**Kick-off: vacuum lifter for metal sheets, 800 kg**

Sheet-metal service centres and fabricators load laser tables one sheet at a time, with one person and a light crane. Chains and magnets mark the sheets or don't hold aluminium. We will build a hand-guided, mains-powered vacuum lifter that hangs from the crane hook and carries sheets level.

**Sheets.** 800 kg on sheets from 3 × 1.5 m to 6 × 2 m. Thin sheets droop, so on the largest one the grip must reach within 0.7 m of the ends and 0.4 m of the long edges. Small sheets down to 1.2 × 0.6 m, up to 300 kg. Surfaces are oily, and some sheets are slightly bowed.

**Handling.** One operator changes the span without tools, pushing with no more than 150 N. Set for short sheets, the lifter is at most 3.3 m long, because it parks beside the table. The operator steers from the long side, with up to 200 N on either hand. The controls lie no more than 0.4 m in from the edge of a 2 m wide sheet.

**Crane.** A single swivel hook rated 1.25 t. The lifter weighs at most 300 kg, and takes at most 1.2 m from hook seat to sheet.

**Safety.** Work to EN 13155. At the vacuum where the alarm sounds, the grip still holds twice the load. The structure takes a 1600 kg test without lasting set, also hanging 6 degrees out of level. After a power cut the sheet stays gripped for five minutes, with a warning. One knock must not release it.

**Supply and place.** 230 V single phase through a 16 A IEC 60309 connector. Dry, dusty workshop.

**Making.** 60 a year, a mid-priced product. We are a steel fabricator with a small machine shop. Welding is by hand in simple jigs, and any tool must pay for itself within a few hundred parts.

---

## What the sheet asks of each pad

The sheet weighs 800 × 9.81 = 7.85 kN. A 200 mm pad seals on 194 mm. At −70 kPa, where the alarm sounds, it holds π/4 × 194² × 0.07 = 2070 N.

| Pads | Even share | Factor at −70 kPa |
|---|---|---|
| 8 | 981 N | 2.1 |
| 10 | 785 N | 2.6 |

Shares are never even on a stiff sheet, so eight leave no reserve. I take ten, in pairs on five crossarms. Fewer, larger pads would leave a thin sheet more room to droop between them.

## Long for 6 m, short for parking

Reaching the ends of a 6 m sheet puts the outer arms 2348.5 mm from the centre. A fixed beam that long breaks the 3.3 m limit, so the beam telescopes.

Two sleeves side by side would allow a longer overlap, but each tube would sit beside the lifting plane and twist the frame. I use one 90 mm square sleeve with two 80 mm tubes end to end. Each slides 923 mm, until their tails nearly meet at the centre. The price is a short overlap: 244 mm when extended.

Each outer saddle slides on its tube, 1123 mm with the tube out and 200 mm with it in, and each inner saddle slides 600 mm on the sleeve. Pads slide 430 mm along slots in the crossarms; a row of holes would allow only steps.

## A short overlap under a long lever

With its own weight and an uneven share, an outer arm pulls about 1.9 kN, 1194 mm outside the mouth roller. That is 2.3 kN m. The 80 × 6 tube has a section modulus of about 37 000 mm³, so it sees 62 MPa.

The reactions are large: an estimated 12.6 kN at the mouth and 10.7 kN at the tail. Empty, they are about 1.8 and 1.5 kN. On plain slides with friction of 0.2 the push would be 0.2 × 3300 = 660 N. So the empty tube rolls, on a steel roller under the mouth and a polyurethane roller at the tail. Under a sheet the tyre squeezes by another 0.5 mm, and two steel guides bear on the sleeve beside its corners.

A sprung plunger locks each tube fully in or out. A stop screw in a blind groove limits its travel.

## Keeping the ends up

Without bracing, an outer pair of pads alone bends the beam by 1570 × 2010³ / (3 × 210 000 × 1.45 × 10⁶) = 14 mm. That is more than the pads can take up. A deeper beam would add mass, so I run a flat brace at 22 degrees from a central tower to each sleeve end. It carries about 17 kN, or 39 MPa across its eye.

The brace also pries at its lugs. A 10 mm steel frame closes each collar and holds the lugs' toes.

The tower is a 15 mm plate with a 10 mm cheek on each side of the eye. It stands on the middle of two feet's top walls. Out of level it bends those walls, so the feet are 110 × 8 section.

## Sharing the load between ten pads

On rigid stems I estimate 1264 N on the worst pad, a factor of only 1.6. Each stem therefore hangs on a 94 N/mm die spring inside its guide bush, with 2 mm of preload and 11 mm of give. The estimate drops to 983 N, a factor of 2.1. A softer spring below the arm gives 20 mm of float on landing, and a ball lets the pad tilt 5 degrees for bowed sheets.

The worst pad bends its crossarm with 983 × 430 = 423 N m at the slot's inner end. The slotted 50 × 6 tube has 6300 mm³ there: 67 MPa.

## Air, release and alarm

A bought oil-free vane pump of 6 m³/h and 0.25 kW needs 0.85 N m at 2800 rpm, which its own motor gives. The line runs through a −80 kPa relief valve, a non-return valve and a filter to an 8.6 litre reservoir.

A hand slide valve on the handlebar joins reservoir and pads, or shuts the reservoir and vents the pads. To move it, the operator must first pull a sprung lock. A solenoid valve would need wiring to the handle. Switching off the pump never vents the pads.

Each arm has a tap, so that small sheets use the inner six pads. The rating plate allows 800 kg only with all five arm taps open, and 300 kg with the outer two shut. Coiled hoses bridge the telescopic ends. Pads turn freely, so their hoses have slack.

One vacuum switch arms the alarm beyond −10 kPa and calls the grip safe beyond −75 kPa, before the relief valve opens. It is set to open again at −70 kPa, where the alarm sounds. Twice the worst pad's 983 N already takes 66.5 kPa, and a switch that closed at −70 kPa would by its hysteresis open only at a weaker vacuum. A battery is to drive siren and red lamp if the mains fail.

## Materials and processes at 60 a year

| Pieces | Material | Process and what it asks |
|---|---|---|
| Sleeve, tubes, collars, saddles, feet, crossarms | S355 hollow section | Sawn, drilled and milled; inner weld bead removed where tubes nest |
| Tower, cheeks, braces, lugs, tail guides | S355 plate | Laser cut, flat outlines |
| Handle | S235 tube | Sawn, mitred, welded |
| Reservoir with its bosses and mounting pads | S235 | Sawn, turned, laser cut; welded tight, painted |
| Pump shelf | S235 sheet | Laser cut, one bend; painted |
| Pad rubber | NBR, for oil | Moulded onto a steel disc; a simple mould for 600 a year |
| Guide bush, ball seat, valve body | Brass C360 | Turned |
| Pad stem, mouth roller | Steel C45 | Turned |
| Manifold, valve sleeve | Aluminium 6061 | Drilled; turned |
| Mouth guide | Acetal | Laser cut |
| Alarm case | PA12 | Sintered from powder; 60 a year don't pay for a mould |

The other steelwork is zinc coated. Pump, taps, filter, tail rollers, plungers, die springs and control box are bought.

## Building and servicing it

1. Weld feet, tower and centre saddle to the sleeve. Slide on the inner saddles and set the braces in the tower, then slide on the collars, which trap the saddles; two M10 screws centre each collar.
2. Fit mouth rollers, tubes, mouth guides and outer saddles, then bolt the braces.
3. Bolt on crossarms and pads.
4. Leak-test the dressed reservoir on a bench, then mount it, the pump and the handle.
5. Run hoses and wires, set the vacuum switch against a test gauge, then load-test.

A pad comes off from below once its hose and one nut on top of the stem are undone. The filter bowl and the taps can be reached from the front.

## Check against the brief

| Target | Verdict |
|---|---|
| Twice the load at the alarm | Not shown: at −70 kPa, where the switch is set to sound the alarm, 2.6 at even share and 2.1 estimated at the worst pad. Twice 983 N takes 66.5 kPa. That leaves only 5%, and at twice the load the springs have bottomed: rigid stems would put 2 × 1264 = 2528 N on a pad that holds 2070 N. The shares at 1600 kg have to be worked out, and stronger load springs or larger pads drawn if one exceeds 2070 N; then the load test must confirm the worst pad's share |
| 1600 kg, 6 degrees out of level | To be tested: estimates reach 224 MPa in the mouth frame when level and 240 MPa in the feet when tilted, against 355 |
| Reach on 6 × 2 m | Met: 0.55 m from the ends (limit 0.7), 0.31 m from the edges (limit 0.4) |
| 3 × 1.5 m sheet on all pads | Met: pads close to 2651 × 530 mm |
| 1.2 × 0.6 m, 300 kg | Met: six pads within 1013 × 530 mm, 490 N each, factor 4.2 |
| Closed length 3.3 m | Met: 2.99 m over the tube caps |
| Push of 150 N, no tools | To be tested: about 100 N expected; plungers, clamp levers and hand nuts need no tool |
| Controls within 0.4 m | Missed in part: handlebar and slide valve lie 0.22 m in with the handle down, and 0.32 and 0.34 m with it raised. The valve's lock then lies 0.39 m in; handle arms 110 mm shorter would leave it at 0.49 m. Taps, alarm buttons and main switch sit at the tower, over 0.75 m in. Whether these, used before a lift, may stay is a question for the buyer; if not, a place near the edge has to be worked out for them, with its hoses and wires, which the model doesn't have |
| 200 N on either hand | To be tested at the lug welds; the arm sees about 70 MPa |
| 300 kg | Met: 240 kg |
| 1.25 t hook | Met: 1040 kg in all |
| 1.2 m headroom | Met: 1.03 m with the springs fully down |
| Five minutes without power | To be tested: from −75 kPa, where the grip is first called safe, staying beyond −70 kPa allows (75 − 70) × 8.6 / 5 = 8.6 kPa·litres a minute of leakage |
| Warning; no release by one knock | Knock: met, as the valve can't slide until its lock is pulled. Warning: not shown; the battery is there, but the alarm board's circuit has yet to be designed |
| 230 V, 16 A | Met: the motor protector is rated 2.5 A |
| Oily or bowed sheets, dust | To be tested: NBR lips, 5 degrees of tilt, a filter and wiping mouth guides |
| EN 13155 | To be tested on the finished lifter |
| Sheets carried level | Not shown: the hook is over the pads' centre, but the balance of handle, reservoir and pump has to be worked out |
| Mid price | Not costed: parts and hours have to be priced, and the pad mould shown to pay for itself within a few hundred parts |

Weak spots: the load springs bottom at 1220 N, so in the 1600 kg test, at 1570 N a pad, they no longer share the load. The short overlap makes the mouth and tail the hardest-worked places. The full 800 kg needs all ten pads. With the outer taps left shut, six pads take 1308 N each, a factor of only 1.6, and the alarm still calls the grip safe. It can't weigh a sheet, so only the limits on the rating plate stand against this. That stays open: either the outer taps get contacts and a lamp showing the 300 kg limit, or the buyer must say whether the plate is enough.

design.py (build123d, millimetres) builds the pieces and their assembly, and ends with product, the parts list, where each made piece names the folder of its shop programs. Its other words: bodies: what moves as one, the first standing still; joins: how the copies of a body hold; joints: a tree, each at 0 in the pose drawn; stops: copies that meet at the end of a range; couples: gears, screws, belts and cables; springs: their two ends; cables: drawn only; order: each copy with the way it comes from, and how far; show: about six seconds of the product at work; stands: false if it is held, hung or bolted down; mounted: what a wall, door or bench holds; carries: the load of its use; yearly: how many are made in a year; spec: the ratings, loads, sizes and flows of such a product; drives: what moves each axis; tools: tool points with their payload. Part 1 of 4:

FILE: design.py
"""Telescopic ten-pad vacuum lifter for metal sheets: 800 kg, electric pump.

X runs along the beam, Y along the crossarms, Z up from the pad lips. The operator stands at -Y.
"""

import math

from build123d import *


# Half spans, from the lifter's centre to the pad centres
OUTER_MAX, OUTER_MIN = 2348.5, 1225.5
INNER_MAX, INNER_MIN = 1006.5, 406.5
PAD_MAX, PAD_MIN = 595, 165
STROKE = 923  # of each sliding tube; its saddle slides the rest of the 1123
BEAM_Z, ARM_Z = 210, 83

# Pipe threads to ISO 228 and the fine metric pitch
G14, G38, G38_CORE, G_PITCH = 13.16, 16.66, 15.25, 1.337
FINE = 1.5

# Square tubes: size, wall, corner radius. Those that another passes through are bought with the inner weld bead scarfed
SLEEVE = (90, 3.5, 7)
TUBE = (80, 6, 12)
OVER_SLEEVE = (100, 3.5, 7)
OVER_TUBE = SLEEVE
FOOT = (110, 8, 12)  # hot-finished to EN 10210: the tower stands on the middle of its top wall
ARM = (50, 6, 9)
TANK = (150, 6, 12)
SLIP = (OVER_SLEEVE[0] - SLEEVE[0]) / 2 - OVER_SLEEVE[1]  # a side, between a tube and the one that slips over it; the tightest stock to EN 10219, galvanised, still leaves 0.4 in all

# Saddles and crossarms
SADDLE_L, SADDLE_Y, SADDLE_Z = 80, -SLIP, BEAM_Z - SLIP  # a saddle hangs on its beam's top, and its clamp draws it against the rear face
CHEEK_T, CHEEK_RIM, CHEEK_SIDE, CHEEK_FOOT, CHEEK_DROP = 8, 12, 18, 88, 150
WINDOW_W, WINDOW_H, WINDOW_DROP = 56, 30, 78
TEE_RISE, TEE_OFF, TEE_LEG, TEE_SOCKET, TEE_STUD = 75, 20, 30, 18, 18
CLAMP_T, CLAMP_H, LEVER_STUD, LEVER_L = 12, 78, 25, 78
INNER_RISE, OUTER_RISE = 32, 22  # a clamp bears at the edge of its beam's flat, where the wall is stiff
SHOE_L, SHOE_W, SHOE_T, SHOE_PLAY, SHOE_LIFT = 44, 14, 8, 0.6, 2.5  # a shoe in the saddle's wall spreads the screw's force and spares the zinc
ARM_L, ARM_BOLT_Y, ARM_BOLT_HOLE = 1330, 50, 11
ARM_SLOT = 26.5  # the pad holders slide in a slot through top and bottom
FORK = ARM[0] + 1  # between the cheeks, which are welded on a gauge; the arm's round corners lead it in
CUT_PLAY, CHEEK_PLAY = 0.4, 1.2  # round a round tube and a square one that pass through a cut plate

# Telescope. The tube runs on a steel roller under the mouth and a tyred one at its tail, with about 100 N by hand.
# A sheet's weight squeezes the tyre until the two steel tail guides bear beside the sleeve's corners: 12.6 kN at the mouth, 10.7 kN at the tail.
GUIDE_FLANGE, MOUTH_T, GUIDE_OPENING = 5, 10, (81, 83, 9)  # an acetal plate guides the tube sideways and wipes it: width, height, radius
GUIDE_HOLE, GUIDE_SINK = 5.5, 11.4
AXLE_D, AXLE_FIT, PRESS = 12, 0.04, 0.02
ROLLER_D, ROLLER_L, ROLLER_BUSH, ROLLER_LUG_T, ROLLER_LUG_H = 30, 98, (14, 15), 10, 43  # mouth roller on two PTFE-lined bushes
NOTCH_L, NOTCH_Z = 33, -38  # sleeve and collar are cut away over it
TAIL_GUIDE_L, TAIL_GUIDE_T, TAIL_GUIDE_W, TAIL_GUIDE_BOTTOM, TAIL_RAMP, TAIL_GAP = 46, 10, 75, -36, (6, 2), 0.5
TYRE_D, TYRE_W, TYRE_CORE, TAIL_AXLE_L, TYRE_SQUEEZE = 50, 50, 35, 70, 0.6  # squeezed so far by the empty arm's 1.5 kN
CEILING = SLEEVE[0] / 2 - SLEEVE[1]
MOUTH_W, MOUTH_EAR, MOUTH_EAR_R = 110, 52, 8
FRAME_W = 2 * (MOUTH_EAR + MOUTH_EAR_R)  # the mouth plate is a full frame, whose top bar carries the brace lugs' toes
MOUTH_X = OUTER_MIN - SADDLE_L / 2
SLEEVE_END = MOUTH_X - GUIDE_FLANGE - MOUTH_T
COLLAR_X = INNER_MAX + SADDLE_L / 2
ROLLER_X, ROLLER_Z = SLEEVE_END - ROLLER_D / 2 - 1, -(TUBE[0] + ROLLER_D) / 2
LOCK_X, LOCK_HOLE, LOCK_PIN, LOCK_PULL = 1115, 17, 16, 10
LOCK_BOSS_D, LOCK_BOSS_H, LOCK_THREAD = 34, 14, 24
COLLAR_SCREW_X, SCREW_PAD_D, SCREW_PAD_T = 1066, 24, 10  # welded pads give the collar's three M10 screws their thread
TAIL_END = STROKE + 3  # drawn in, the two tails all but meet
TUBE_TIP, TUBE_TAIL = 2415, TAIL_END + TAIL_GUIDE_L
TYRE_X, TYRE_Z = TAIL_END + TYRE_D / 2, CEILING + TYRE_SQUEEZE - TYRE_D / 2
STOP_SLOT, STOP_SLOT_L, STOP_DEPTH, STOP_CLEAR = 11, STROKE + 10, 3.5, 0.2  # a blind groove in the rear wall for the stop screw leaves the section closed
TIP_SCREW_X, TIP_HOLE = OUTER_MAX + SADDLE_L / 2 + 6.5, 8.5  # its head keeps the outer saddle on the tube
STOP_D, STOP_T = 20, 8

# Tower and braces
FOOT_IN, FOOT_OUT = 190, 338
COLLAR_TOP = BEAM_Z + OVER_SLEEVE[0] / 2 - SLIP  # a collar hangs on the sleeve's top
FOOT_SLIP = (FOOT[0] - SLEEVE[0]) / 2 - FOOT[1]
FOOT_TOP = BEAM_Z + FOOT[0] / 2 + FOOT_SLIP  # the sleeve lies on the floor of the tower's feet
TOWER_T, TOWER_TOP, HEAD_R, HEAD_Z = 15, 815, 122, 680
ARCH_X, ARCH_Z = 75, 380
EYE_T, EYE_W, EYE_TOP, EYE_BOTTOM, EYE_CORNER, EYE_CHIN = 10, 76, 774, 695, 22, 28
EYE_ROUND = 4  # the edge that the sling runs over
BRACE_W, BRACE_T, BRACE_EYE, BRACE_HOLE = 40, TOWER_T - 1, 24, 17
TAKE_UP = 0.75  # a brace is this much short at each end, so that it is taut on its pins with the beam straight
BRACE_TOP, BRACE_FOOT = (75, 730), (LOCK_X, 310)
BRACE_L = math.dist(BRACE_TOP, BRACE_FOOT)
BRACE_SLOPE = math.degrees(math.atan2(BRACE_TOP[1] - BRACE_FOOT[1], BRACE_FOOT[0] - BRACE_TOP[0]))
LUG_W, LUG_T, LUG_TOP = 104, 8, 335
LUG_TOE = (SLEEVE_END - LOCK_X, BEAM_Z + FRAME_W / 2 - COLLAR_TOP)  # its toe reaches the mouth plate, which takes the brace's prying
POST_X, POST_T, POST_W, POST_H = 1126, 20, 30, 40
SPARE_HOLES = [(-39, 552), (-8, 552)]
GROMMET_AT, GROMMET_HOLE = (-108, 622), 14
LEAD_CLAMP_AT, LEAD_D = (103, 660), 12  # takes the pull of the crane's supply lead
STRAP_X, TIE_X = (-865, 740), (330, 640)

# Suction pads
PAD_D, LIP_SEAL, LIP_ROOT, RIM_R, RIM_Z = 200, 97, 87, 93, 17
DISC_D, DISC_T, DISC_Z, DISC_HOLE = 180, 8, 10, 22.5
DISC_TOP = DISC_Z + DISC_T
PAD_RIM = [(PAD_D / 2, 0), (PAD_D / 2 - 0.1, 2), (RIM_R + 2, DISC_Z), (RIM_R, RIM_Z), (DISC_D / 2, RIM_Z)]
FACE_Z, FACE_HOLE, RIB_Z, RIB_W, RIB_GAP, RIB_RADII = 7, 26, 3, 4, 6, (27, 41, 54, 82)  # ribbed underside
PORT_R, PORT_HOLE, SCREEN_D, SCREEN_T, NIPPLE_THREAD = 68, 8, 11, 0.8, 7.5  # the nipple presses a screen onto the rubber round the port
BALL_D, BALL_Z, BALL_FLAT, STEM_D, STEM_THREAD, STEM_THREAD_L, CENTRE_HOLE = 16, 24, 0.5, 11.9, 8, 12.5, 3  # ball swivel
STEM_NECK = 6.2
TOMMY_D, TOMMY_RISE = 4, 14  # a cross hole holds the stem while its lock nut is tightened
SEAT_FLANGE, SEAT_FLATS, SEAT_Z, SEAT_T, SEAT_HUB = 40, 36, 4.5, 3, 25.5
SEAT_THREAD, SEAT_TOP, SEAT_BORE, SEAT_TIP = 22, 27.5, 16.2, 14  # the socket is deep enough to leave the ball free on the thinnest disc
BALL_NUT_D, BALL_NUT_FLATS, BALL_NUT_H, BALL_NUT_FLOOR, BALL_NUT_HOLE = 28, 24, 14, 10.3, 13.6
BALL_NUT_RELIEF, BALL_NUT_FLAT_H = SEAT_THREAD + 0.4, 3
RELIEF_W, RELIEF_DEPTH = 3, 1.2  # thread reliefs
FLOAT, TILT = 20, 5
BUSH_D, BUSH_BORE, BUSH_FLANGE, BUSH_T, BUSH_NOSE, BUSH_L, BUSH_THREAD = 26, 12, 40, 3, 3, 58, 13
HAND_NUT_D, HAND_NUT_H = 44, 8
ARM_BOTTOM, ARM_TOP = ARM_Z - ARM[0] / 2, ARM_Z + ARM[0] / 2
SPRING_D, SPRING_WIRE, SPRING_COILS, SPRING_FREE = 34, 2.2, 3, 51
SPRING_L = ARM_BOTTOM - BUSH_T - DISC_TOP
BUSH_TOP = ARM_BOTTOM + BUSH_L
# In the lift each pad hangs on a die spring of 94 N/mm inside its bush, which evens out the load. No pad takes over 1000 N of 800 kg,
# and it holds 2070 N at the -70 kPa where the alarm sounds; the spring bottoms at 1220 N
LOAD_SPRING_D, LOAD_SPRING_ROD, LOAD_SPRING_L, GIVE, CUP_D, ROD_D = 20, 10, 49, 11, 20.5, 9.9  # 51 free
STEM_CAP, STEM_WASHER_T = (8.4, 24, 2), 2
STEM_TOP = BUSH_TOP + GIVE
CUP_FLOOR = STEM_TOP - LOAD_SPRING_L - STEM_WASHER_T
ARM_SLOT_L = PAD_MAX - PAD_MIN + BUSH_D
NIPPLE_D, NIPPLE_H = 9, 27

# Reservoir and what it carries
TANK_L, TANK_END_T, TANK_END_W, TANK_Z = 454, 8, 158, 408
BAR_W, BAR_T, BAR_L, BAR_X, BAR_PITCH = 30, 15, 124, 170, 90  # tapped bars behind the reservoir
TANK_BACK = -TOWER_T / 2 - BAR_T
TANK_Y, TANK_FRONT = TANK_BACK - TANK[0] / 2, TANK_BACK - TANK[0]
TANK_TOP, TANK_BOTTOM = TANK_Z + TANK[0] / 2, TANK_Z - TANK[0] / 2
BOSS_D, BOSS_H, BOSS_SPIGOT, BOSS_SPIGOT_D, BOSS_HOLE = 30, 10, 4, 21.7, 22
PORT_X, DRAIN_X = 198, 75
SWITCH_AT = (-127, -62)  # the reservoir's own vacuum switch, behind the alarm box
LINE_Y = TANK_FRONT - BOSS_H - 20
PIPE_L, FILTER_L, CHECK_L, RELIEF = 28, 56, 58, (50, 40, 52)
PIPE_X = PORT_X - 18
FILTER_X = PIPE_X - PIPE_L - FILTER_L / 2
CHECK_X = FILTER_X - FILTER_L / 2
RELIEF_X = CHECK_X - CHECK_L - RELIEF[0] / 2
RELIEF_SCREW, RELIEF_NECK = 17, 22
PUMP_TAP_Z = TANK_Z + RELIEF[2] / 2 + 22
MANIFOLD, MANIFOLD_X, MANIFOLD_Y, MANIFOLD_PAD_T = (130, 40, 25), 165, -135, 8
TAP_PITCH, MANIFOLD_BORE, MANIFOLD_PORT, MANIFOLD_SCREW_Y, MANIFOLD_SCREW_HOLE = 37, 11.8, 11.7, 14, 5.5
PORT_DEPTH, PORT_RUN_OUT, TOP_PORT_DEPTH, TOP_PORT_DRILL = 10, 4, 15.5, 18
MANIFOLD_SCREWS = [(-TAP_PITCH / 2, -MANIFOLD_SCREW_Y), (TAP_PITCH / 2, MANIFOLD_SCREW_Y)]
MANIFOLD_Z = TANK_TOP + MANIFOLD_PAD_T + MANIFOLD[2] / 2
TAP_Z = MANIFOLD_Z + MANIFOLD[2] / 2
END_TEE, END_TEE_RUN, GAUGE_REACH, GAUGE_RISE, GAUGE_D = 24, 16, 36, 48, 52
TAP_H, UNION_H = 30, 28
TAP_X = [MANIFOLD_X + d for d in (-MANIFOLD[0] / 2 - END_TEE, -TAP_PITCH, 0, TAP_PITCH, MANIFOLD[0] / 2 + END_TEE)]
GAUGE_X = TAP_X[0] - END_TEE_RUN - GAUGE_REACH

# Pump and its shelf behind the tower
SHELF_T, SHELF_R, SHELF_Z, SHELF_W, SHELF_REACH, SHELF_TOP = 5, 8, 340, 260, 240, 480
SHELF_LEG_IN, SHELF_LEG_OUT, SHELF_LEG_Z = 136, 192, 275
PUMP_Y, PUMP_AXIS, PUMP_L, MOUNT_H = 150, 71, 280, 15
PUMP_FEET = [(x, y) for x in (-50, 70) for y in (-68, 68)]
PUMP_Z = SHELF_Z + MOUNT_H
HOOD, SAFETY_X = 122, -110

# Control box behind the tower: a sealed stock enclosure, which the maker drills
BOX, BOX_T, BOX_R, BOX_Z, BOX_RIM, BOX_CORNER = (170, 130, 80), 1.5, 5, 611, 7, 15
LID_DEPTH, LID_PLAY, GASKET_T, GASKET_GAP = 12, 0.5, 3, 2
BOX_BOLTS = [(x, y) for x in (-62, 62) for y in (-33, 44)]
RAIL_L, RAIL_SCREW, PROTECTOR_X, SUPPLY_X = 100, 40, 28, -8
INLET_Z, INLET_HOLE, INLET_SCREW, KNOB_D, KNOB_HOLE = 40, 44, 23.5, 34, 40
BOX_FLOOR_HOLES = [(6.6, x, y) for x, y in BOX_BOLTS] + [(4.5, x, 0) for x in (-RAIL_SCREW, RAIL_SCREW)]
BOX_GLANDS, BOX_GLAND_Z, BOX_GLAND_HOLE = (-45, 30), 40, 16.5
EARTH_AT, LID_EARTH_AT, EARTH_HOLE = (0, 45), (-50, -40), 5.5
PILOT, TAPPING_CLEAR = 2.3, 3.2  # for 2.9 tapping screws
LID_SCREWS, LID_BOSS_D, LID_BOSS_L = [(x, y) for x in (-77, 77) for y in (-57, 57)], 9, 14
LID_SEAT = BOX[2] + GASKET_GAP
LID_TOP = LID_SEAT + BOX_T
INLET_SCREWS = [(x, y) for x in (-INLET_SCREW, INLET_SCREW) for y in (-INLET_SCREW, INLET_SCREW)]

# Alarm box on the reservoir
CASE, CASE_DEPTH, CASE_WALL, CASE_CORNER, PANEL_T = 88, 55, 2.5, 37.5, 3
CASE_X, CASE_Y, CASE_Z = -127, -108, TANK_TOP + 2 + 44
CASE_SCREWS, CASE_BRACKET = [(-14, -32), (14, -32)], (60, 30, 5)
CASE_GLANDS, CASE_GLAND_Z = ((-1, 17), (1, -21), (1, 13)), 15  # side and height: supply, pads' switch, reservoir's switch
SIREN_AT, SIREN_D, SIREN_H, SIREN_THREAD = (-12, 28), 44, 22, 22
ROCKER_X, ROCKER_Y, LAMP_Y, LAMP_D, VENT_Y = (-22, 0, 22), 22, 0, 10, -21
ROCKER_HOLE, LAMP_HOLE = (13.2, 19.4), LAMP_D + 0.4
BOARD, BOARD_Y, BOARD_Z, BOARD_T = (68, 52), 7, 24, 1.6  # inside
BOARD_HOLES = [(x, y) for x in (-30, 30) for y in (-9, 22)]
BATTERY, BATTERY_SNAP, BATTERY_Y, BATTERY_Z = (46, 17.5, 26.5), 5.5, -32.5, 28.2  # PP3 cell, on edge right behind the panel
BATTERY_END = (BATTERY[0] + BATTERY_SNAP) / 2
# First pin, JST series and pins of each plug. No two are alike, so that a lead fits its own socket only; two cores take a plug's outer pins
PLUGS = {"J1": (-16, -21, "XH", 2), "J2": (18, -21, "XH", 4), "J3": (-5, -21, "PH", 2), "J4": (-10, 21, "XH", 9), "J5": (-27, -21, "PH", 3), "J6": (6, -21, "XH", 3)}
PLUG_PITCH = {"XH": 2.5, "PH": 2}

# Handle and slide valve
HANDLE_X, HANDLE_TUBE = 252, (25, 40, 2, 4)
HANDLE_Y, HANDLE_Z, HANDLE_BAR_L, HANDLE_D, HANDLE_WALL, HANDLE_TIE_Y = -785, 293, 880, 22, 2, -440  # with the handle raised, the valve's lock still lies within 400 of a 2 m sheet's edge
HANDLE_POST_TOP, HANDLE_TAIL = 316, 18
PIVOT_Y, SECTOR_R, HANDLE_LIFT, HANDLE_LUG_T = -85, 45, 25, 6
HANDLE_HOLES, HANDLE_POST_HOLE = [(0, 10.5), (SECTOR_R, 8.4)], HANDLE_D + 0.25
LINING_D, LINING_T, DISC_PACK = 20, 2, (8.2, 20, 0.7, 3.6)  # four disc springs, 5.4 high when free, press the linings with 550 N: 45 N m against the handle's 24
GRIP_L, GRIP_D = 110, 28
PLATE, PLATE_X, PLATE_RISE, PLATE_SCREW = (56, 118, 3), 302, 34, 10
VALVE_Z, VALVE_STROKE, VALVE_BRACKET_T, VALVE_BRACKET_R = 346, 14, 4, 5
VALVE_FLANGE_Y, VALVE_FLANGE_L, VALVE_BRACKET_TOP, VALVE_BRACKET_FOOT, VALVE_BRACKET_FRONT = 28, 52, 18, 72, 20
SPOOL_D, SPOOL_SHOULDER, SPOOL_SHOULDER_D, SPOOL_THREAD, SPOOL_BORE = 19.85, 6, 28, 16, 8  # inside the valve
SPOOL_THREAD_L, TAIL_D, TAIL_L, SPOOL_PORTS, SPOOL_PORT_D, SPOOL_WEB = (15, 11), 12, 20, (35, 52.5), 5, (39, 48.5)
WAIST_D, WAIST_RAMP = 18.6, 1.5  # each row of cross holes lies in a waist, so that no O-ring meets their edges
TAIL_GROOVES, TAIL_GROOVE_D = ((7, 9), (11, 13)), 11  # the clip presses the hose into these
SPOOL_LEAD = (0.7, 1.5)  # lead-in for the O-rings
SLIDER_D, SLIDER_L, SLIDER_BORE, SLIDER_CHAMBER_D, SLIDER_CHAMBER, SLIDER_NOTCH = 36, 44, 20, 27, (9, 35), (6, 2.5)
ORING_AT, ORING_GROOVE = 4.5, (24.1, 3.4)
SPOOL_END = SPOOL_SHOULDER + SLIDER_L + VALVE_STROKE
VALVE_LOCK_X, VALVE_LOCK_PULL = SPOOL_SHOULDER + (SLIDER_L + VALVE_STROKE) / 2, 5

# Sling, hook and hoses
SLING_W, SLING_T, HOOK_SEAT, HOOK_TOP = 44, 6, 1021, 1125
HOSE, MAIN_HOSE, COIL_HOSE = 13, 16, 10
# A pad turns freely on its ball, and its hose has slack for that. Y and Z along the hose; the one under the handle keeps below the tie
PAD_HOSE_BOW, PAD_HOSE_DIP = [(520, 220)], [(260, 150), (545, 170)]
COIL_R, COIL_TURNS, COIL_Z, COIL_LEAD, COIL_UNION_H, COIL_GRIP = 24, 10, 324, 85, 24, 4
COIL_START = (POST_X + POST_T + COIL_UNION_H, 0, LUG_TOP + POST_H / 2)
COIL_END = (OUTER_MAX - FORK / 2 + TEE_OFF, 0, SADDLE_Z + TEE_RISE + TEE_SOCKET + COIL_UNION_H)

RIGHT, LEFT, BACK, FRONT, UP, DOWN = (1, 0, 0), (-1, 0, 0), (0, 1, 0), (0, -1, 0), (0, 0, 1), (0, 0, -1)
STANDING = (Align.CENTER, Align.CENTER, Align.MIN)
SIDES = (-1, 1)


# ---------------------------------------------------------------- features that many pieces share


def at(x, y, z, z_dir=UP, x_dir=None):
    """The place of a piece: its origin, and the ways its own Z and X point."""
    return Location(Plane((x, y, z), x_dir or (BACK if z_dir[0] else RIGHT), z_dir))


def rod(d, start, end, way=UP, through=(0, 0, 0)):
    """A cylinder along a way, from start to end measured from a point."""
    with BuildPart() as feature:
        with Locations(at(*(Vector(through) + Vector(way) * start), way)):
            Cylinder(d / 2, end - start, align=STANDING)
    return feature.part


def hexagon(flats, start, end, way=UP, through=(0, 0, 0)):
    """A hexagon with turned-off corners."""
    with BuildPart() as feature:
        with BuildSketch(Plane(at(*(Vector(through) + Vector(way) * start), way))):
            RegularPolygon(flats / 2, 6, major_radius=False)
            Circle(flats * 0.565, mode=Mode.INTERSECT)
        extrude(amount=end - start)
    return feature.part


def block(x0, x1, y0, y1, z0, z1):
    with BuildPart() as feature:
        with Locations(((x0 + x1) / 2, (y0 + y1) / 2, z0)):
            Box(abs(x1 - x0), abs(y1 - y0), z1 - z0, align=STANDING)
    return feature.part


def turned(points):
    """The solid of a (radius, z) outline about Z."""
    with BuildPart() as feature:
        with BuildSketch(Plane.XZ):
            Polygon(*points, align=None)
        revolve(axis=Axis.Z)
    return feature.part


def box_tube(section, start, end, height=None):
    """A cold-formed hollow section along X."""
    size, wall, radius = section
    with BuildPart() as feature:
        with BuildSketch(Plane.YZ.offset(start)):
            RectangleRounded(size, height or size, radius)
            RectangleRounded(size - 2 * wall, (height or size) - 2 * wall, radius - wall, mode=Mode.SUBTRACT)
        extrude(amount=end - start)
    return feature.part


def bore(*tools):
    """Takes the given solids out of the piece that is being built."""
    add(list(tools), mode=Mode.SUBTRACT)


def eye_outline():
    """The hook eye: wide at the top for a sling, narrow at the bottom."""
    corner = Vector(EYE_W / 2 - EYE_CORNER, EYE_TOP - EYE_CORNER)
    chin = Vector(0, EYE_BOTTOM + EYE_CHIN)
    core = EYE_CHIN - EYE_CORNER
    with BuildSketch() as eye:
        Polygon((-corner.X, corner.Y), (-core, chin.Y - core), (core, chin.Y - core), (corner.X, corner.Y), align=None)
        offset(amount=EYE_CORNER)
    return eye.sketch


# ---------------------------------------------------------------- fixed beam and tower


def make_sleeve():
    with BuildPart() as sleeve:
        add(box_tube(SLEEVE, -SLEEVE_END, SLEEVE_END))
        for side in SIDES:
            bore(rod(LOCK_HOLE, 0, SLEEVE[0], FRONT, (side * LOCK_X, 0, 0)), rod(STOP_SLOT, 0, SLEEVE[0], BACK, (side * LOCK_X, 0, 0)))
            bore(block(side * (SLEEVE_END - NOTCH_L), side * SLEEVE_END, -SLEEVE[0], SLEEVE[0], -SLEEVE[0], NOTCH_Z))
    return sleeve.part


def make_tower_foot():
    with BuildPart() as foot:
        add(box_tube(FOOT, FOOT_IN, FOOT_OUT))
    return foot.part


def make_tower_plate():
    land = 5
    with BuildPart() as plate:
        with BuildSketch():
            half = [(ARCH_X, ARCH_Z), (FOOT_IN + land, FOOT_TOP), (FOOT_OUT - land, FOOT_TOP), (HEAD_R, HEAD_Z), (HEAD_R, TOWER_TOP - HEAD_R)]
            outline = Polygon(*half, *[(-x, z) for x, z in reversed(half)], align=None, mode=Mode.PRIVATE)
            add(outline)
            with Locations((0, TOWER_TOP - HEAD_R)):
                Circle(HEAD_R)
            fillet([v for v in vertices() if abs(v.Y - ARCH_Z) < 1], 40)
            add(eye_outline(), mode=Mode.SUBTRACT)
            for side in SIDES:  # pockets for the braces' eyes
                way = Vector(side, 0).rotate(Axis.Z, -side * BRACE_SLOPE)
                start = Vector(side * BRACE_TOP[0], BRACE_TOP[1])
                SlotCenterPoint(start + way * 40, start, 2 * BRACE_EYE + 3, mode=Mode.SUBTRACT)
            for d, spots in ((11, [(s * BAR_X, TANK_Z + t * BAR_PITCH / 2) for s in SIDES for t in SIDES]), (9, SPARE_HOLES), (GROMMET_HOLE, [GROMMET_AT]),
                             (6.6, [(-x, BOX_Z + y) for x, y in BOX_BOLTS]), (4, [(s * RAIL_SCREW, BOX_Z) for s in SIDES]), (6, [LEAD_CLAMP_AT])):
                with Locations(*spots):
                    Circle(d / 2, mode=Mode.SUBTRACT)
        extrude(amount=TOWER_T)
    return plate.part


def make_eye_cheek():
    with BuildPart() as cheek:
        with BuildSketch():
            with BuildLine():
                spring = TOWER_TOP - HEAD_R
                Polyline((-HEAD_R, spring), (-HEAD_R, HEAD_Z), (HEAD_R, HEAD_Z), (HEAD_R, spring))
                ThreePointArc((HEAD_R, spring), (0, TOWER_TOP), (-HEAD_R, spring))
            make_face()
            add(eye_outline(), mode=Mode.SUBTRACT)
            with Locations(*[(side * BRACE_TOP[0], BRACE_TOP[1]) for side in SIDES]):
                Circle(BRACE_HOLE / 2, mode=Mode.SUBTRACT)
        extrude(amount=EYE_T)
        fillet(faces().sort_by(Axis.Z)[-1].inner_wires().sort_by(SortBy.LENGTH)[-1].edges(), EYE_ROUND)
    return cheek.part


def make_saddle_stop():
    with BuildPart() as stop:
        Cylinder(STOP_D / 2, STOP_T, align=STANDING)
    return stop.part


def make_brace():
    with BuildPart() as brace:
        with BuildSketch():
            with Locations((BRACE_L / 2, 0)):
                Rectangle(BRACE_L, BRACE_W)
            with Locations((TAKE_UP, 0), (BRACE_L - TAKE_UP, 0)):
                Circle(BRACE_EYE)
                Circle(BRACE_HOLE / 2, mode=Mode.SUBTRACT)
        extrude(amount=BRACE_T)
    return brace.part


# ---------------------------------------------------------------- collars and sliding tubes


def make_collar():
    """The same from front and rear, so that it suits both ends; the beam's axis lies SLIP above its own."""
    size = OVER_SLEEVE[0]
    with BuildPart() as collar:
        add(box_tube(OVER_SLEEVE, COLLAR_X, SLEEVE_END))
        bore(rod(LOCK_HOLE, -size, size, BACK, (LOCK_X, 0, SLIP)), rod(STOP_SLOT, -size, size, BACK, (COLLAR_SCREW_X, 0, SLIP)))
        bore(block(SLEEVE_END - NOTCH_L, SLEEVE_END, -size, size, -size, NOTCH_Z + SLIP))
    return collar.part


def make_screw_pad():
    with BuildPart() as pad:
        Cylinder(SCREW_PAD_D / 2, SCREW_PAD_T, align=STANDING)
        Hole(10 / 2)  # M10
    return pad.part


def make_brace_lug():
    with BuildPart() as lug:
        with BuildSketch():
            Rectangle(LUG_W, LUG_TOP - COLLAR_TOP, align=(Align.CENTER, Align.MIN))
            fillet(vertices().group_by(Axis.Y)[-1], 20)
            toe, low = LUG_TOE
            Polygon((-toe, 0), (toe, 0), (toe, low), (LUG_W / 2, 2 * low), (-LUG_W / 2, 2 * low), (-toe, low), align=None)
            with Locations((0, BRACE_FOOT[1] - COLLAR_TOP)):
                Circle(BRACE_HOLE / 2, mode=Mode.SUBTRACT)
        extrude(amount=LUG_T)
    return lug.part


def make_hose_post():
    with BuildPart() as post:
        with BuildSketch():
            Rectangle(POST_W, POST_H)
            fillet(vertices().group_by(Axis.Y)[-1], 10)
            Circle(G14 / 2, mode=Mode.SUBTRACT)  # G1/4, a union from each side
        extrude(amount=POST_T)
    return post.part


def mouth_outline():
    with BuildSketch() as outline:
        Rectangle(MOUTH_W, MOUTH_W)
        with GridLocations(2 * MOUTH_EAR, 2 * MOUTH_EAR, 2, 2):
            Circle(MOUTH_EAR_R)
    return outline.sketch


def make_mouth_plate():
    opening = SLEEVE[0] - 2 * SLEEVE[1] + CUT_PLAY
    with BuildPart() as plate:
        with BuildSketch():
            RectangleRounded(FRAME_W, FRAME_W, MOUTH_EAR_R)
            RectangleRounded(opening, opening, SLEEVE[2] - SLEEVE[1], mode=Mode.SUBTRACT)
            with GridLocations(2 * MOUTH_EAR, 2 * MOUTH_EAR, 2, 2):
                Circle(5 / 2, mode=Mode.SUBTRACT)
        extrude(amount=MOUTH_T)
    return plate.part


def make_lock_boss():
    with BuildPart() as boss:
        Cylinder(LOCK_BOSS_D / 2, LOCK_BOSS_H, align=STANDING)
        chamfer(edges().filter_by(GeomType.CIRCLE).sort_by(Axis.Z)[-1], 1)
        Hole(LOCK_THREAD / 2)
    return boss.part


def make_mouth_guide():
    """Its sides guide the tube; top and bottom stand clear and carry nothing."""
    with BuildPart() as guide:
        with BuildSketch():
            add(mouth_outline())
            RectangleRounded(*GUIDE_OPENING, mode=Mode.SUBTRACT)
        extrude(amount=GUIDE_FLANGE)
        with Locations((0, 0, GUIDE_FLANGE)), GridLocations(2 * MOUTH_EAR, 2 * MOUTH_EAR, 2, 2):
            CounterSinkHole(GUIDE_HOLE / 2, GUIDE_SINK / 2, counter_sink_angle=90)
    return guide.part


def make_roller_lug():
    """The origin is on the mouth roller's axis."""
    with BuildPart() as lug:
        with BuildSketch():
            Rectangle(ROLLER_D, ROLLER_LUG_H, align=(Align.CENTER, Align.MIN))
            fillet(vertices().group_by(Axis.Y)[-1], 5)
            Circle(ROLLER_D / 2)
            Circle(AXLE_D / 2, mode=Mode.SUBTRACT)
        extrude(amount=ROLLER_LUG_T)
    return lug.part


def make_mouth_roller():
    with BuildPart() as roller:
        Cylinder(ROLLER_D / 2, ROLLER_L, align=STANDING)
        chamfer(edges().filter_by(GeomType.CIRCLE), 1)
        Hole((ROLLER_BUSH[0] - PRESS) / 2)
    return roller.part


def make_tail_guide():
    """One of two steel shoes on the tube's inner end, with the tail roller between them. Its ramps lead it into the sleeve."""
    top, (run, drop) = CEILING - TAIL_GAP, TAIL_RAMP
    with BuildPart() as guide:
        with BuildSketch():
            Polygon((0, TAIL_GUIDE_BOTTOM + drop), (run, TAIL_GUIDE_BOTTOM), (TAIL_GUIDE_L, TAIL_GUIDE_BOTTOM), (TAIL_GUIDE_L, top - drop), (TAIL_GUIDE_L - drop, top),
                    (run, top), (0, top - drop), align=None)
            with Locations((TYRE_X - TAIL_END, TYRE_Z)):
                Circle((AXLE_D - PRESS) / 2, mode=Mode.SUBTRACT)
        extrude(amount=TAIL_GUIDE_T)
    return guide.part


def make_sliding_tube():
    with BuildPart() as tube:
        add(box_tube(TUBE, TUBE_TAIL, TUBE_TIP))
        bore(*[rod(LOCK_HOLE, 0, TUBE[0], FRONT, (x, 0, 0)) for x in (LOCK_X, LOCK_X + STROKE)], rod(TIP_HOLE, 0, TUBE[0], BACK, (TIP_SCREW_X, 0, 0)))
        with BuildSketch(Plane.XZ.offset(-TUBE[0] / 2)), Locations((LOCK_X + STROKE / 2, 0)):
            SlotOverall(STOP_SLOT_L, STOP_SLOT)  # the M10 stop screw meets its ends
        extrude(amount=STOP_DEPTH, mode=Mode.SUBTRACT)
    return tube.part


# ---------------------------------------------------------------- saddles and crossarms


def saddle_tube(section, rise):
    with BuildPart() as tube:
        add(box_tube(section, -SADDLE_L / 2, SADDLE_L / 2))
        with BuildSketch(Plane.XZ), Locations((0, rise)):
            SlotOverall(SHOE_L + SHOE_PLAY, SHOE_W + SHOE_PLAY)
        extrude(amount=section[0], mode=Mode.SUBTRACT)
    return tube.part


def make_centre_saddle():
    with BuildPart() as tube:
        add(box_tube(OVER_SLEEVE, -SADDLE_L / 2, SADDLE_L / 2))
    return tube.part


def make_inner_saddle():
    return saddle_tube(OVER_SLEEVE, INNER_RISE)


def make_outer_saddle():
    return saddle_tube(OVER_TUBE, OUTER_RISE)


def saddle_cheek(section):
    """Closed round the saddle tube, with a window, an ear for the hose tee and the crossarm's two bolts."""
    half, arm = section[0] / 2, ARM_Z - SADDLE_Z
    with BuildPart() as cheek:
        with BuildSketch():
            side = [(CHEEK_FOOT, -CHEEK_DROP), (CHEEK_FOOT, arm + 20), (half + CHEEK_SIDE, -half), (half + CHEEK_SIDE, half + CHEEK_RIM),
                    (24, half + CHEEK_RIM), (14, TEE_RISE + 13)]
            Polygon(*side, *[(-y, z) for y, z in reversed(side)], align=None)
            fillet(vertices(), 8)
            with Locations((SADDLE_Y, -CHEEK_PLAY / 2)):
                RectangleRounded(section[0] + CHEEK_PLAY, section[0] + CHEEK_PLAY, section[2] - 1.5, mode=Mode.SUBTRACT)
            with Locations((0, -WINDOW_DROP)):
                RectangleRounded(WINDOW_W, WINDOW_H, 8, mode=Mode.SUBTRACT)
            with Locations((0, TEE_RISE)):
                Circle(9 / 2, mode=Mode.SUBTRACT)
            with Locations(*[(s * ARM_BOLT_Y, arm) for s in SIDES]):
                Circle(ARM_BOLT_HOLE / 2, mode=Mode.SUBTRACT)
        extrude(amount=CHEEK_T)
    return cheek.part


def make_inner_cheek():
    return saddle_cheek(OVER_SLEEVE)


def make_outer_cheek():
    return saddle_cheek(OVER_TUBE)


def make_clamp_plate():
    """The origin is on the clamp screw's axis."""
    with BuildPart() as plate:
        with BuildSketch():
            with Locations((0, -OUTER_RISE)):
                RectangleRounded(FORK, CLAMP_H, 2)
            Circle(12 / 2, mode=Mode.SUBTRACT)  # M12
        extrude(amount=CLAMP_T)
    return plate.part


def make_clamp_shoe():
    with BuildPart() as shoe:
        with BuildSketch():
            SlotOverall(SHOE_L, SHOE_W)
        extrude(amount=SHOE_T)
    return shoe.part


def make_crossarm():
    with BuildPart() as arm:
        add(box_tube(ARM, -ARM_L / 2, ARM_L / 2))
        with BuildSketch(), Locations(*[(s * (PAD_MAX + PAD_MIN) / 2, 0) for s in SIDES]):
            SlotOverall(ARM_SLOT_L, ARM_SLOT)
        extrude(amount=ARM[0], both=True, mode=Mode.SUBTRACT)
        bore(*[rod(ARM_BOLT_HOLE, -ARM[0], ARM[0], BACK, (s * ARM_BOLT_Y, 0, 0)) for s in SIDES])
    return arm.part


# ---------------------------------------------------------------- suction pads, drawn at their working height


def make_pad_disc():
    with BuildPart() as disc:
        with BuildSketch(Plane.XY.offset(DISC_Z)):
            Circle(DISC_D / 2)
            Circle(DISC_HOLE / 2, mode=Mode.SUBTRACT)
            with Locations((PORT_R, 0)):
                Circle(G14 / 2, mode=Mode.SUBTRACT)  # G1/4
        extrude(amount=DISC_T)
    return disc.part


def make_pad_rubber():
    """Sealing lip, rim and ribbed face, vulcanised onto the disc."""
    with BuildPart() as rubber:
        add(turned([(FACE_HOLE / 2, FACE_Z), (LIP_ROOT, FACE_Z), (LIP_SEAL, 0), *PAD_RIM, (DISC_D / 2, DISC_Z), (FACE_HOLE / 2, DISC_Z)]))
        with BuildSketch(Plane.XY.offset(RIB_Z)):
            for r in sorted(RIB_RADII, reverse=True):
                Circle(r + RIB_W / 2)
                Circle(r - RIB_W / 2, mode=Mode.SUBTRACT)
            for angle in (0, 60, 120):  # air channels between the ribs
                Rectangle(PAD_D, RIB_GAP, rotation=angle, mode=Mode.SUBTRACT)
        extrude(amount=FACE_Z - RIB_Z)
        bore(rod(PORT_HOLE, FACE_Z, DISC_Z, UP, (PORT_R, 0, 0)))
    return rubber.part


def make_ball_seat():
    """Goes through the pad from below; its flange squeezes the rubber by 0.5 and seals the centre."""
    r, neck = SEAT_THREAD / 2, SEAT_THREAD / 2 - RELIEF_DEPTH
    cone = SEAT_TIP + SEAT_BORE / 2 / math.tan(math.radians(59))
    with BuildPart() as seat:
        add(turned([(0, SEAT_Z), (SEAT_FLANGE / 2, SEAT_Z), (SEAT_FLANGE / 2, SEAT_Z + SEAT_T), (SEAT_HUB / 2, SEAT_Z + SEAT_T), (SEAT_HUB / 2, DISC_Z),
                    (r, DISC_Z), (r, DISC_Z + RELIEF_W), (neck, DISC_Z + RELIEF_W), (neck, DISC_Z + 2 * RELIEF_W), (r, DISC_Z + 2 * RELIEF_W),
                    (r, SEAT_TOP - 1), (r - 1, SEAT_TOP), (SEAT_BORE / 2, SEAT_TOP), (SEAT_BORE / 2, cone), (0, SEAT_TIP)]))
        Box(2 * SEAT_FLANGE, SEAT_FLATS, 4 * SEAT_TOP, mode=Mode.INTERSECT)
    return seat.part


def make_ball_nut():
    r, outer = SEAT_THREAD / 2, BALL_NUT_D / 2
    with BuildPart() as nut:
        add(turned([(r, 0), (outer - 0.5, 0), (outer, 0.5), (outer, BALL_NUT_H - 0.5), (outer - 0.5, BALL_NUT_H), (BALL_NUT_HOLE / 2, BALL_NUT_H),
                    (BALL_NUT_HOLE / 2, BALL_NUT_FLOOR), (BALL_NUT_RELIEF / 2, BALL_NUT_FLOOR), (BALL_NUT_RELIEF / 2, BALL_NUT_FLOOR - RELIEF_W), (r, BALL_NUT_FLOOR - RELIEF_W)]))
        for side in SIDES:
            bore(block(-outer, outer, side * BALL_NUT_FLATS / 2, side * BALL_NUT_D, BALL_NUT_H - BALL_NUT_FLAT_H, BALL_NUT_H))
    return nut.part


def make_pad_stem():
    """The origin is the centre of its ball. The load spring is captive on it, between a washer on its step and the cap on its shoulder."""
    step, shoulder, r = CUP_FLOOR - BALL_Z, STEM_TOP - BALL_Z, STEM_THREAD / 2
    top = shoulder + STEM_THREAD_L
    with BuildPart() as stem:
        add(turned([(0, 0), (STEM_D / 2, 0), (STEM_D / 2, step), (ROD_D / 2, step), (ROD_D / 2, shoulder), (STEM_NECK / 2, shoulder), (STEM_NECK / 2, shoulder + RELIEF_W), (r, shoulder + RELIEF_W),
                    (r, top - 1), (r - 1, top), (CENTRE_HOLE * math.tan(math.radians(30)), top), (0, top - CENTRE_HOLE)]))
        Sphere(BALL_D / 2)
        split(bisect_by=Plane.XY.offset(BALL_FLAT - BALL_D / 2))
        bore(rod(TOMMY_D, -STEM_D, STEM_D, RIGHT, (0, 0, TOMMY_RISE)))
    return stem.part


def make_guide_bush():
    """Slides in the crossarm's slot; its nose centres the landing spring and ends the pad's float, and its cup holds the load spring."""
    r, inner, nose = BUSH_D / 2, BUSH_BORE / 2, BALL_NUT_D / 2
    neck, root = r - RELIEF_DEPTH, BUSH_L - BUSH_THREAD
    with BuildPart() as bush:
        add(turned([(inner, -BUSH_T - BUSH_NOSE), (nose - 0.5, -BUSH_T - BUSH_NOSE), (nose, 0.5 - BUSH_T - BUSH_NOSE), (nose, -BUSH_T), (BUSH_FLANGE / 2, -BUSH_T),
                    (BUSH_FLANGE / 2, 0), (r, 0), (r, root - RELIEF_W), (neck, root - RELIEF_W), (neck, root), (r, root), (r, BUSH_L - 1), (r - 1, BUSH_L), (inner, BUSH_L)]))
        bore(rod(CUP_D, CUP_FLOOR - ARM_BOTTOM, BUSH_L))
    return bush.part


def make_hand_nut():
    with BuildPart() as nut:
        Cylinder(HAND_NUT_D / 2, HAND_NUT_H, align=STANDING)
        chamfer(edges().filter_by(GeomType.CIRCLE), 1)
        Hole(BUSH_D / 2)
    return nut.part


def make_pad_spring():
    with BuildPart() as spring:
        Cylinder(SPRING_D / 2, SPRING_L, align=STANDING)
        Hole(SPRING_D / 2 - SPRING_WIRE)
    return spring.part


# ---------------------------------------------------------------- reservoir, manifold and pump shelf


def make_reservoir():
    with BuildPart() as shell:
        add(box_tube(TANK, -TANK_L / 2, TANK_L / 2))
        bore(*[rod(BOSS_HOLE, 0, TANK[0], FRONT, (s * PORT_X, 0, 0)) for s in SIDES], rod(BOSS_HOLE, 0, TANK[0], DOWN, (DRAIN_X, 0, 0)))
        bore(rod(BOSS_HOLE, 0, TANK[0], UP, (SWITCH_AT[0], SWITCH_AT[1] - TANK_Y, 0)))
    return shell.part


def make_reservoir_end():
    with BuildPart() as end:
        with BuildSketch():
            RectangleRounded(TANK_END_W, TANK_END_W, TANK[2])
        extrude(amount=TANK_END_T)
    return end.part


def make_port_boss():
    spigot = BOSS_SPIGOT_D / 2
    with BuildPart() as boss:
        add(turned([(0, -BOSS_SPIGOT), (spigot - 0.5, -BOSS_SPIGOT), (spigot, 0.5 - BOSS_SPIGOT), (spigot, 0), (BOSS_D / 2, 0), (BOSS_D / 2, BOSS_H - 1), (BOSS_D / 2 - 1, BOSS_H), (0, BOSS_H)]))
        Hole(G38 / 2)  # G3/8
    return boss.part


def tapped_pad(size, thread, spots):
    with BuildPart() as pad:
        with BuildSketch():
            RectangleRounded(size[0], size[1], 3)
            with Locations(*spots):
                Circle(thread / 2, mode=Mode.SUBTRACT)
        extrude(amount=size[2])
    return pad.part


def make_reservoir_bar():
    return tapped_pad((BAR_W, BAR_L, BAR_T), 10, [(0, s * BAR_PITCH / 2) for s in SIDES])


def make_manifold_pad():
    return tapped_pad((2 * TAP_PITCH, MANIFOLD[1] + 4, MANIFOLD_PAD_T), 5, MANIFOLD_SCREWS)


def make_relief_pad():
    return tapped_pad((RELIEF[0] - 2, RELIEF[0] - 2, BOSS_H), 4, [(s * RELIEF_SCREW, s * RELIEF_SCREW) for s in SIDES])


def make_alarm_bracket():
    return tapped_pad(CASE_BRACKET, 4, [(x, CASE_Z + y - TANK_TOP - CASE_BRACKET[1] / 2) for x, y in CASE_SCREWS])


def make_manifold():
    """Three G1/4 ports on top and one behind; G1/4 at the left end, G3/8 at the right."""
    length, width, height = MANIFOLD
    r = MANIFOLD_PORT / 2
    port = turned([(0, 0), (0, -TOP_PORT_DRILL - r / math.tan(math.radians(70))), (r, -TOP_PORT_DRILL), (r, -TOP_PORT_DEPTH), (G14 / 2, -TOP_PORT_DEPTH), (G14 / 2, 0)])
    with BuildPart() as manifold:
        Box(length, width, height)
        bore(rod(MANIFOLD_BORE, -length, length, RIGHT), rod(G14, length / 2 - PORT_DEPTH, length, LEFT), rod(G38, length / 2 - PORT_DEPTH, length, RIGHT))
        bore(rod(G38_CORE, length / 2 - PORT_DEPTH - PORT_RUN_OUT, length, RIGHT))
        for x in (-TAP_PITCH, 0, TAP_PITCH):
            bore(Pos(x, 0, height / 2) * port)
        bore(rod(MANIFOLD_PORT, 0, width, BACK), rod(G14, width / 2 - PORT_DEPTH, width, BACK))
        bore(*[rod(MANIFOLD_SCREW_HOLE, -height, height, UP, (x, y, 0)) for x, y in MANIFOLD_SCREWS])
    return manifold.part


def shelf_back():
    """The pump shelf's upright with its two legs, as it lies against the tower."""
    root = SHELF_Z + SHELF_R
    with BuildSketch() as back:
        half = [(SHELF_W / 2, root), (SHELF_W / 2, root + 4), (SHELF_LEG_IN, root + 4), (SHELF_LEG_IN, SHELF_LEG_Z), (SHELF_LEG_OUT, SHELF_LEG_Z), (SHELF_LEG_OUT, SHELF_TOP)]
        Polygon(*half, *[(-x, z) for x, z in reversed(half)], align=None)
        fillet([v for v in vertices() if v.Y < SHELF_LEG_Z + 1 or v.Y > SHELF_TOP - 1], 24)
        fillet([v for v in vertices() if abs(v.Y - root - 4) < 0.1], 2.5)
        with Locations((0, TANK_Z)), GridLocations(2 * BAR_X, BAR_PITCH, 2, 2):
            Circle(11 / 2, mode=Mode.SUBTRACT)
    return back.sketch


def shelf_floor():
    """The shelf's floor, from the end of its bend backward."""
    start = SHELF_T + SHELF_R
    with BuildSketch() as floor:
        with Locations((0, start)):
            Rectangle(SHELF_W, SHELF_REACH - start, align=(Align.CENTER, Align.MIN))
        fillet(vertices().group_by(Axis.Y)[-1], 20)
        with Locations(*[(x, PUMP_Y - TOWER_T / 2 + y) for x, y in PUMP_FEET]):
            Circle(6.6 / 2, mode=Mode.SUBTRACT)
    return floor.sketch


def make_pump_shelf():
    with BuildPart() as shelf:
        with BuildSketch(Plane.XZ):
            add(shelf_back())
        extrude(amount=-SHELF_T)
        with BuildSketch(Plane.XY.offset(SHELF_Z)):
            add(shelf_floor())
        extrude(amount=-SHELF_T)
        with BuildSketch(Plane.YZ), Locations((SHELF_T + SHELF_R, SHELF_Z + SHELF_R)):
            Circle(SHELF_R + SHELF_T)
            Circle(SHELF_R, mode=Mode.SUBTRACT)
            Rectangle(2 * SHELF_R, 2 * SHELF_R, align=(Align.MAX, Align.MAX), mode=Mode.INTERSECT)
        extrude(amount=SHELF_W / 2, both=True)
    return shelf.part

# ---------------------------------------------------------------- alarm box


def make_alarm_case():
    inside, fence, stop = CASE - 2 * CASE_WALL, BATTERY_Y + BATTERY[1] / 2 + 0.3, BATTERY_END + 0.3
    with BuildPart() as case:
        with BuildSketch():
            RectangleRounded(CASE, CASE, 6)
        extrude(amount=CASE_DEPTH)
        with BuildSketch(Plane.XY.offset(CASE_WALL)):
            RectangleRounded(inside, inside, 3.5)
            with GridLocations(2 * CASE_CORNER + 2, 2 * CASE_CORNER + 2, 2, 2):  # corner posts for the panel's screws
                RectangleRounded(9, 9, 3.5, mode=Mode.SUBTRACT)
        extrude(amount=CASE_DEPTH, mode=Mode.SUBTRACT)
        add([rod(6.5, 1, BOARD_Z, UP, (x, BOARD_Y + y, 0)) for x, y in BOARD_HOLES])
        add(block(-20.5, 20.5, fence, fence + 2, 1, BATTERY_Z + 12))  # a fence, two ribs and two stops make the battery's pocket, which the panel shuts
        for side in SIDES:
            add([block(side * 18.5, side * 20.5, 1 - CASE / 2, fence + 1, 1, BATTERY_Z), block(side * stop, side * (stop + 2), 1 - CASE / 2, fence - 5, 1, BATTERY_Z + 12)])
        bore(*[rod(PILOT, BOARD_Z - 10, BOARD_Z, UP, (x, BOARD_Y + y, 0)) for x, y in BOARD_HOLES], *[rod(4.5, 0, CASE_WALL, UP, (x, y, 0)) for x, y in CASE_SCREWS])
        bore(*[rod(PILOT, CASE_DEPTH - 10, CASE_DEPTH, UP, (s * CASE_CORNER, t * CASE_CORNER, 0)) for s in SIDES for t in SIDES])
        bore(*[rod(12.4, inside / 2, CASE, (side, 0, 0), (0, y, CASE_GLAND_Z)) for side, y in CASE_GLANDS], rod(SIREN_THREAD + 0.5, inside / 2, CASE, LEFT, (0, *SIREN_AT)))
    return case.part


def make_alarm_panel():
    with BuildPart() as panel:
        with BuildSketch():
            RectangleRounded(CASE, CASE, 6)
            with GridLocations(2 * CASE_CORNER, 2 * CASE_CORNER, 2, 2):
                Circle(TAPPING_CLEAR / 2, mode=Mode.SUBTRACT)
            with Locations(*[(x, ROCKER_Y) for x in ROCKER_X]):
                Rectangle(*ROCKER_HOLE, mode=Mode.SUBTRACT)
            with Locations((0, LAMP_Y)):
                Circle(LAMP_HOLE / 2, mode=Mode.SUBTRACT)
            with Locations((0, VENT_Y)), GridLocations(0, 6, 1, 3):  # vents
                SlotOverall(56, 3, mode=Mode.SUBTRACT)
        extrude(amount=PANEL_T)
    return panel.part


def make_alarm_board():
    with BuildPart() as board:
        with BuildSketch():
            Rectangle(*BOARD)
            with Locations(*BOARD_HOLES):
                Circle(TAPPING_CLEAR / 2, mode=Mode.SUBTRACT)
        extrude(amount=BOARD_T)
    return board.part


# ---------------------------------------------------------------- handle and slide valve

HANDLE_REACH = PIVOT_Y - HANDLE_Y
HANDLE_SECTION = (HANDLE_TUBE[0], HANDLE_TUBE[2], HANDLE_TUBE[3])


def make_handle_lug():
    """The origin is the pivot, X points to the operator. The M8 bolt meets the ends of the curved slot."""
    root, overrun = PIVOT_Y + FOOT[0] / 2, math.degrees(0.5 / SECTOR_R)
    with BuildPart() as lug:
        with BuildSketch():
            Polygon((root, -30), (20, -30), (SECTOR_R + 17, -14), (SECTOR_R + 17, 36), (root, 36), align=None)
            fillet([v for v in vertices() if v.X > 0], 12)
            Circle(11 / 2, mode=Mode.SUBTRACT)
            with BuildLine(mode=Mode.PRIVATE) as sector:
                CenterArc((0, 0), SECTOR_R, overrun, HANDLE_LIFT - 2 * overrun)
            SlotArc(sector.edge(), 9, mode=Mode.SUBTRACT)
        extrude(amount=HANDLE_LUG_T)
    return lug.part


def make_handle_arm():
    with BuildPart() as arm:
        add(box_tube(HANDLE_SECTION, -HANDLE_TAIL, HANDLE_REACH + HANDLE_TUBE[1], HANDLE_TUBE[1]))
        split(bisect_by=Plane((HANDLE_REACH, 0, 0), z_dir=(-1, 0, -1)))
        bore(*[rod(d, -20, 20, BACK, (x, 0, 0)) for x, d in HANDLE_HOLES])
    return arm.part


def make_handle_post():
    with BuildPart() as post:
        add(box_tube(HANDLE_SECTION, -HANDLE_TUBE[1], HANDLE_POST_TOP - BEAM_Z, HANDLE_TUBE[1]))
        split(bisect_by=Plane((0, 0, 0), z_dir=(1, 0, -1)))
        bore(rod(HANDLE_POST_HOLE, -20, 20, BACK, (HANDLE_Z - BEAM_Z, 0, 0)))
    return post.part


def round_tube(length):
    with BuildPart() as tube:
        add(rod(HANDLE_D, -length / 2, length / 2, RIGHT))
        bore(rod(HANDLE_D - 2 * HANDLE_WALL, -length, length, RIGHT))
    return tube.part


def make_handlebar():
    with BuildPart() as bar:
        add(round_tube(HANDLE_BAR_L))
        bore(*[rod(4.5, -HANDLE_D, HANDLE_D, FRONT, (PLATE_X + s * PLATE_SCREW, 0, 0)) for s in SIDES])
    return bar.part


def make_handle_tie():
    return round_tube(2 * HANDLE_X - HANDLE_TUBE[0])


def make_rating_plate():
    with BuildPart() as plate:
        with BuildSketch():
            with Locations((0, PLATE_RISE)):
                RectangleRounded(PLATE[0], PLATE[1], 3)
            with GridLocations(2 * PLATE_SCREW, 0, 2, 1):
                Circle(4.5 / 2, mode=Mode.SUBTRACT)
        extrude(amount=PLATE[2])
    return plate.part


def valve_bracket_web():
    """The leg that the handlebar and the valve pass through, up to the start of the bend."""
    root, low = VALVE_FLANGE_Y - VALVE_BRACKET_R, -VALVE_BRACKET_TOP
    with BuildSketch() as web:
        Polygon((-VALVE_BRACKET_FRONT, -VALVE_BRACKET_FOOT), (root - 5, -VALVE_BRACKET_FOOT), (root - 5, low), (root, low), (root, -low), (-VALVE_BRACKET_FRONT, -low), align=None)
        fillet([v for v in vertices() if v.X < 0 or v.Y < low - 1], 14)
        Circle(SPOOL_THREAD / 2 + 0.25, mode=Mode.SUBTRACT)
        with Locations((0, HANDLE_Z - VALVE_Z)):
            Circle((HANDLE_D + CUT_PLAY) / 2, mode=Mode.SUBTRACT)
    return web.sketch


def make_valve_bracket():
    """The origin is on the valve's axis; the flange behind it carries the lock."""
    t, r = VALVE_BRACKET_T, VALVE_BRACKET_R
    with BuildPart() as bracket:
        with BuildSketch():
            add(valve_bracket_web())
        extrude(amount=-t)
        with BuildSketch(Plane.XZ):
            with Locations((VALVE_FLANGE_Y - r, r)):
                Circle(r + t)
                Circle(r, mode=Mode.SUBTRACT)
                Rectangle(2 * r, 2 * r, align=(Align.MIN, Align.MAX), mode=Mode.INTERSECT)
            with Locations((VALVE_FLANGE_Y, r)):
                Rectangle(t, VALVE_FLANGE_L - r, align=(Align.MIN, Align.MIN))
        extrude(amount=VALVE_BRACKET_TOP, both=True)
        bore(rod(10, 0, 2 * VALVE_FLANGE_Y, RIGHT, (0, 0, VALVE_LOCK_X)))  # M10 x 1
    return bracket.part


def spool_end(face, way, thread):
    """One end of the valve body as (radius, z), from its shoulder outward: relief, M16 x 1.5, hose tail."""
    r, tail = SPOOL_THREAD / 2, TAIL_D / 2
    steps = [(r - RELIEF_DEPTH, 0), (r - RELIEF_DEPTH, RELIEF_W), (r, RELIEF_W), (r, thread - 1), (r - 1, thread), (tail, thread), (tail, thread + TAIL_L - 3), (tail - 1, thread + TAIL_L)]
    return [(radius, face + way * z) for radius, z in steps]


def tail_grooves(end):
    """From where to where each groove of a hose tail runs."""
    root, way = end[5][1], math.copysign(1, end[5][1] - end[0][1])
    return [sorted(root + way * z for z in span) for span in TAIL_GROOVES]


def spool_waist(z):
    """A waist as (radius, z)."""
    half = SPOOL_PORT_D / 2
    return [(SPOOL_D / 2, z - half - WAIST_RAMP), (WAIST_D / 2, z - half), (WAIST_D / 2, z + half), (SPOOL_D / 2, z + half + WAIST_RAMP)]


def make_valve_body():
    """Two blind bores, the reservoir's below and the pads' above, each open to the sleeve by four cross holes."""
    low, high = spool_end(0, -1, SPOOL_THREAD_L[0]), spool_end(SPOOL_END, 1, SPOOL_THREAD_L[1])
    r, point = SPOOL_BORE / 2, SPOOL_BORE / 2 / math.tan(math.radians(70))
    with BuildPart() as body:
        add(turned([(0, SPOOL_WEB[0] + point), (r, SPOOL_WEB[0]), (r, low[-1][1]), *low[::-1], (SPOOL_SHOULDER_D / 2, 0), (SPOOL_SHOULDER_D / 2, SPOOL_SHOULDER), (SPOOL_D / 2, SPOOL_SHOULDER),
                    *spool_waist(SPOOL_PORTS[0]), *spool_waist(SPOOL_PORTS[1]), (SPOOL_D / 2, SPOOL_END - SPOOL_LEAD[1]), (SPOOL_D / 2 - SPOOL_LEAD[0], SPOOL_END), *high, (r, high[-1][1]), (r, SPOOL_WEB[1]), (0, SPOOL_WEB[1] - point)]))
        for a, b in tail_grooves(low) + tail_grooves(high):
            bore(turned([(TAIL_GROOVE_D / 2, a), (TAIL_D, a), (TAIL_D, b), (TAIL_GROOVE_D / 2, b)]))
        for way in (RIGHT, BACK):
            bore(*[rod(SPOOL_PORT_D, -SPOOL_D, SPOOL_D, way, (0, 0, z)) for z in SPOOL_PORTS])
    return body.part


def make_valve_sleeve():
    """Its chamber joins both rows of cross holes in grip, and leaves the pads' row open to the air in release."""
    with BuildPart() as sleeve:
        Cylinder(SLIDER_D / 2, SLIDER_L, align=STANDING)
        chamfer(edges().filter_by(GeomType.CIRCLE), 1)
        Hole(SLIDER_BORE / 2)
        bore(rod(SLIDER_CHAMBER_D, *SLIDER_CHAMBER), *[rod(ORING_GROOVE[0], z - ORING_GROOVE[1] / 2, z + ORING_GROOVE[1] / 2) for z in (ORING_AT, SLIDER_L - ORING_AT)])
        with BuildSketch(Plane.XZ), Locations(*[(SLIDER_D / 2, (SLIDER_L + s * VALVE_STROKE) / 2) for s in SIDES]):  # a notch for the lock at each position
            Rectangle(2 * SLIDER_NOTCH[1], SLIDER_NOTCH[0])
        revolve(axis=Axis.Z, mode=Mode.SUBTRACT)
    return sleeve.part


# ---------------------------------------------------------------- bought: fasteners

# Thread: across flats, bolt head, lock nut's metal and whole height, washer's bore, outside and thickness
METRIC = {4: (7, 2.8, 3.2, 5, 4.3, 9, 0.8), 5: (8, 3.5, 4.7, 6.2, 5.3, 10, 1), 6: (10, 4, 5.2, 7, 6.4, 12, 1.6), 8: (13, 5.3, 6.8, 9.2, 8.4, 16, 1.6),
          10: (16, 6.4, 8.4, 11.4, 10.5, 20, 2), 16: (24, 10, 14.8, 19.6, 17, 30, 3)}


def make_bolt(d, length):
    with BuildPart() as bolt:
        add([hexagon(METRIC[d][0], 0, METRIC[d][1]), rod(d, -length, 0)])
    return bolt.part


def make_nut(d, height=None, flats=None):
    with BuildPart() as nut:
        add(hexagon(flats or METRIC[d][0], 0, height or METRIC[d][2]))
        Hole(d / 2)
    return nut.part
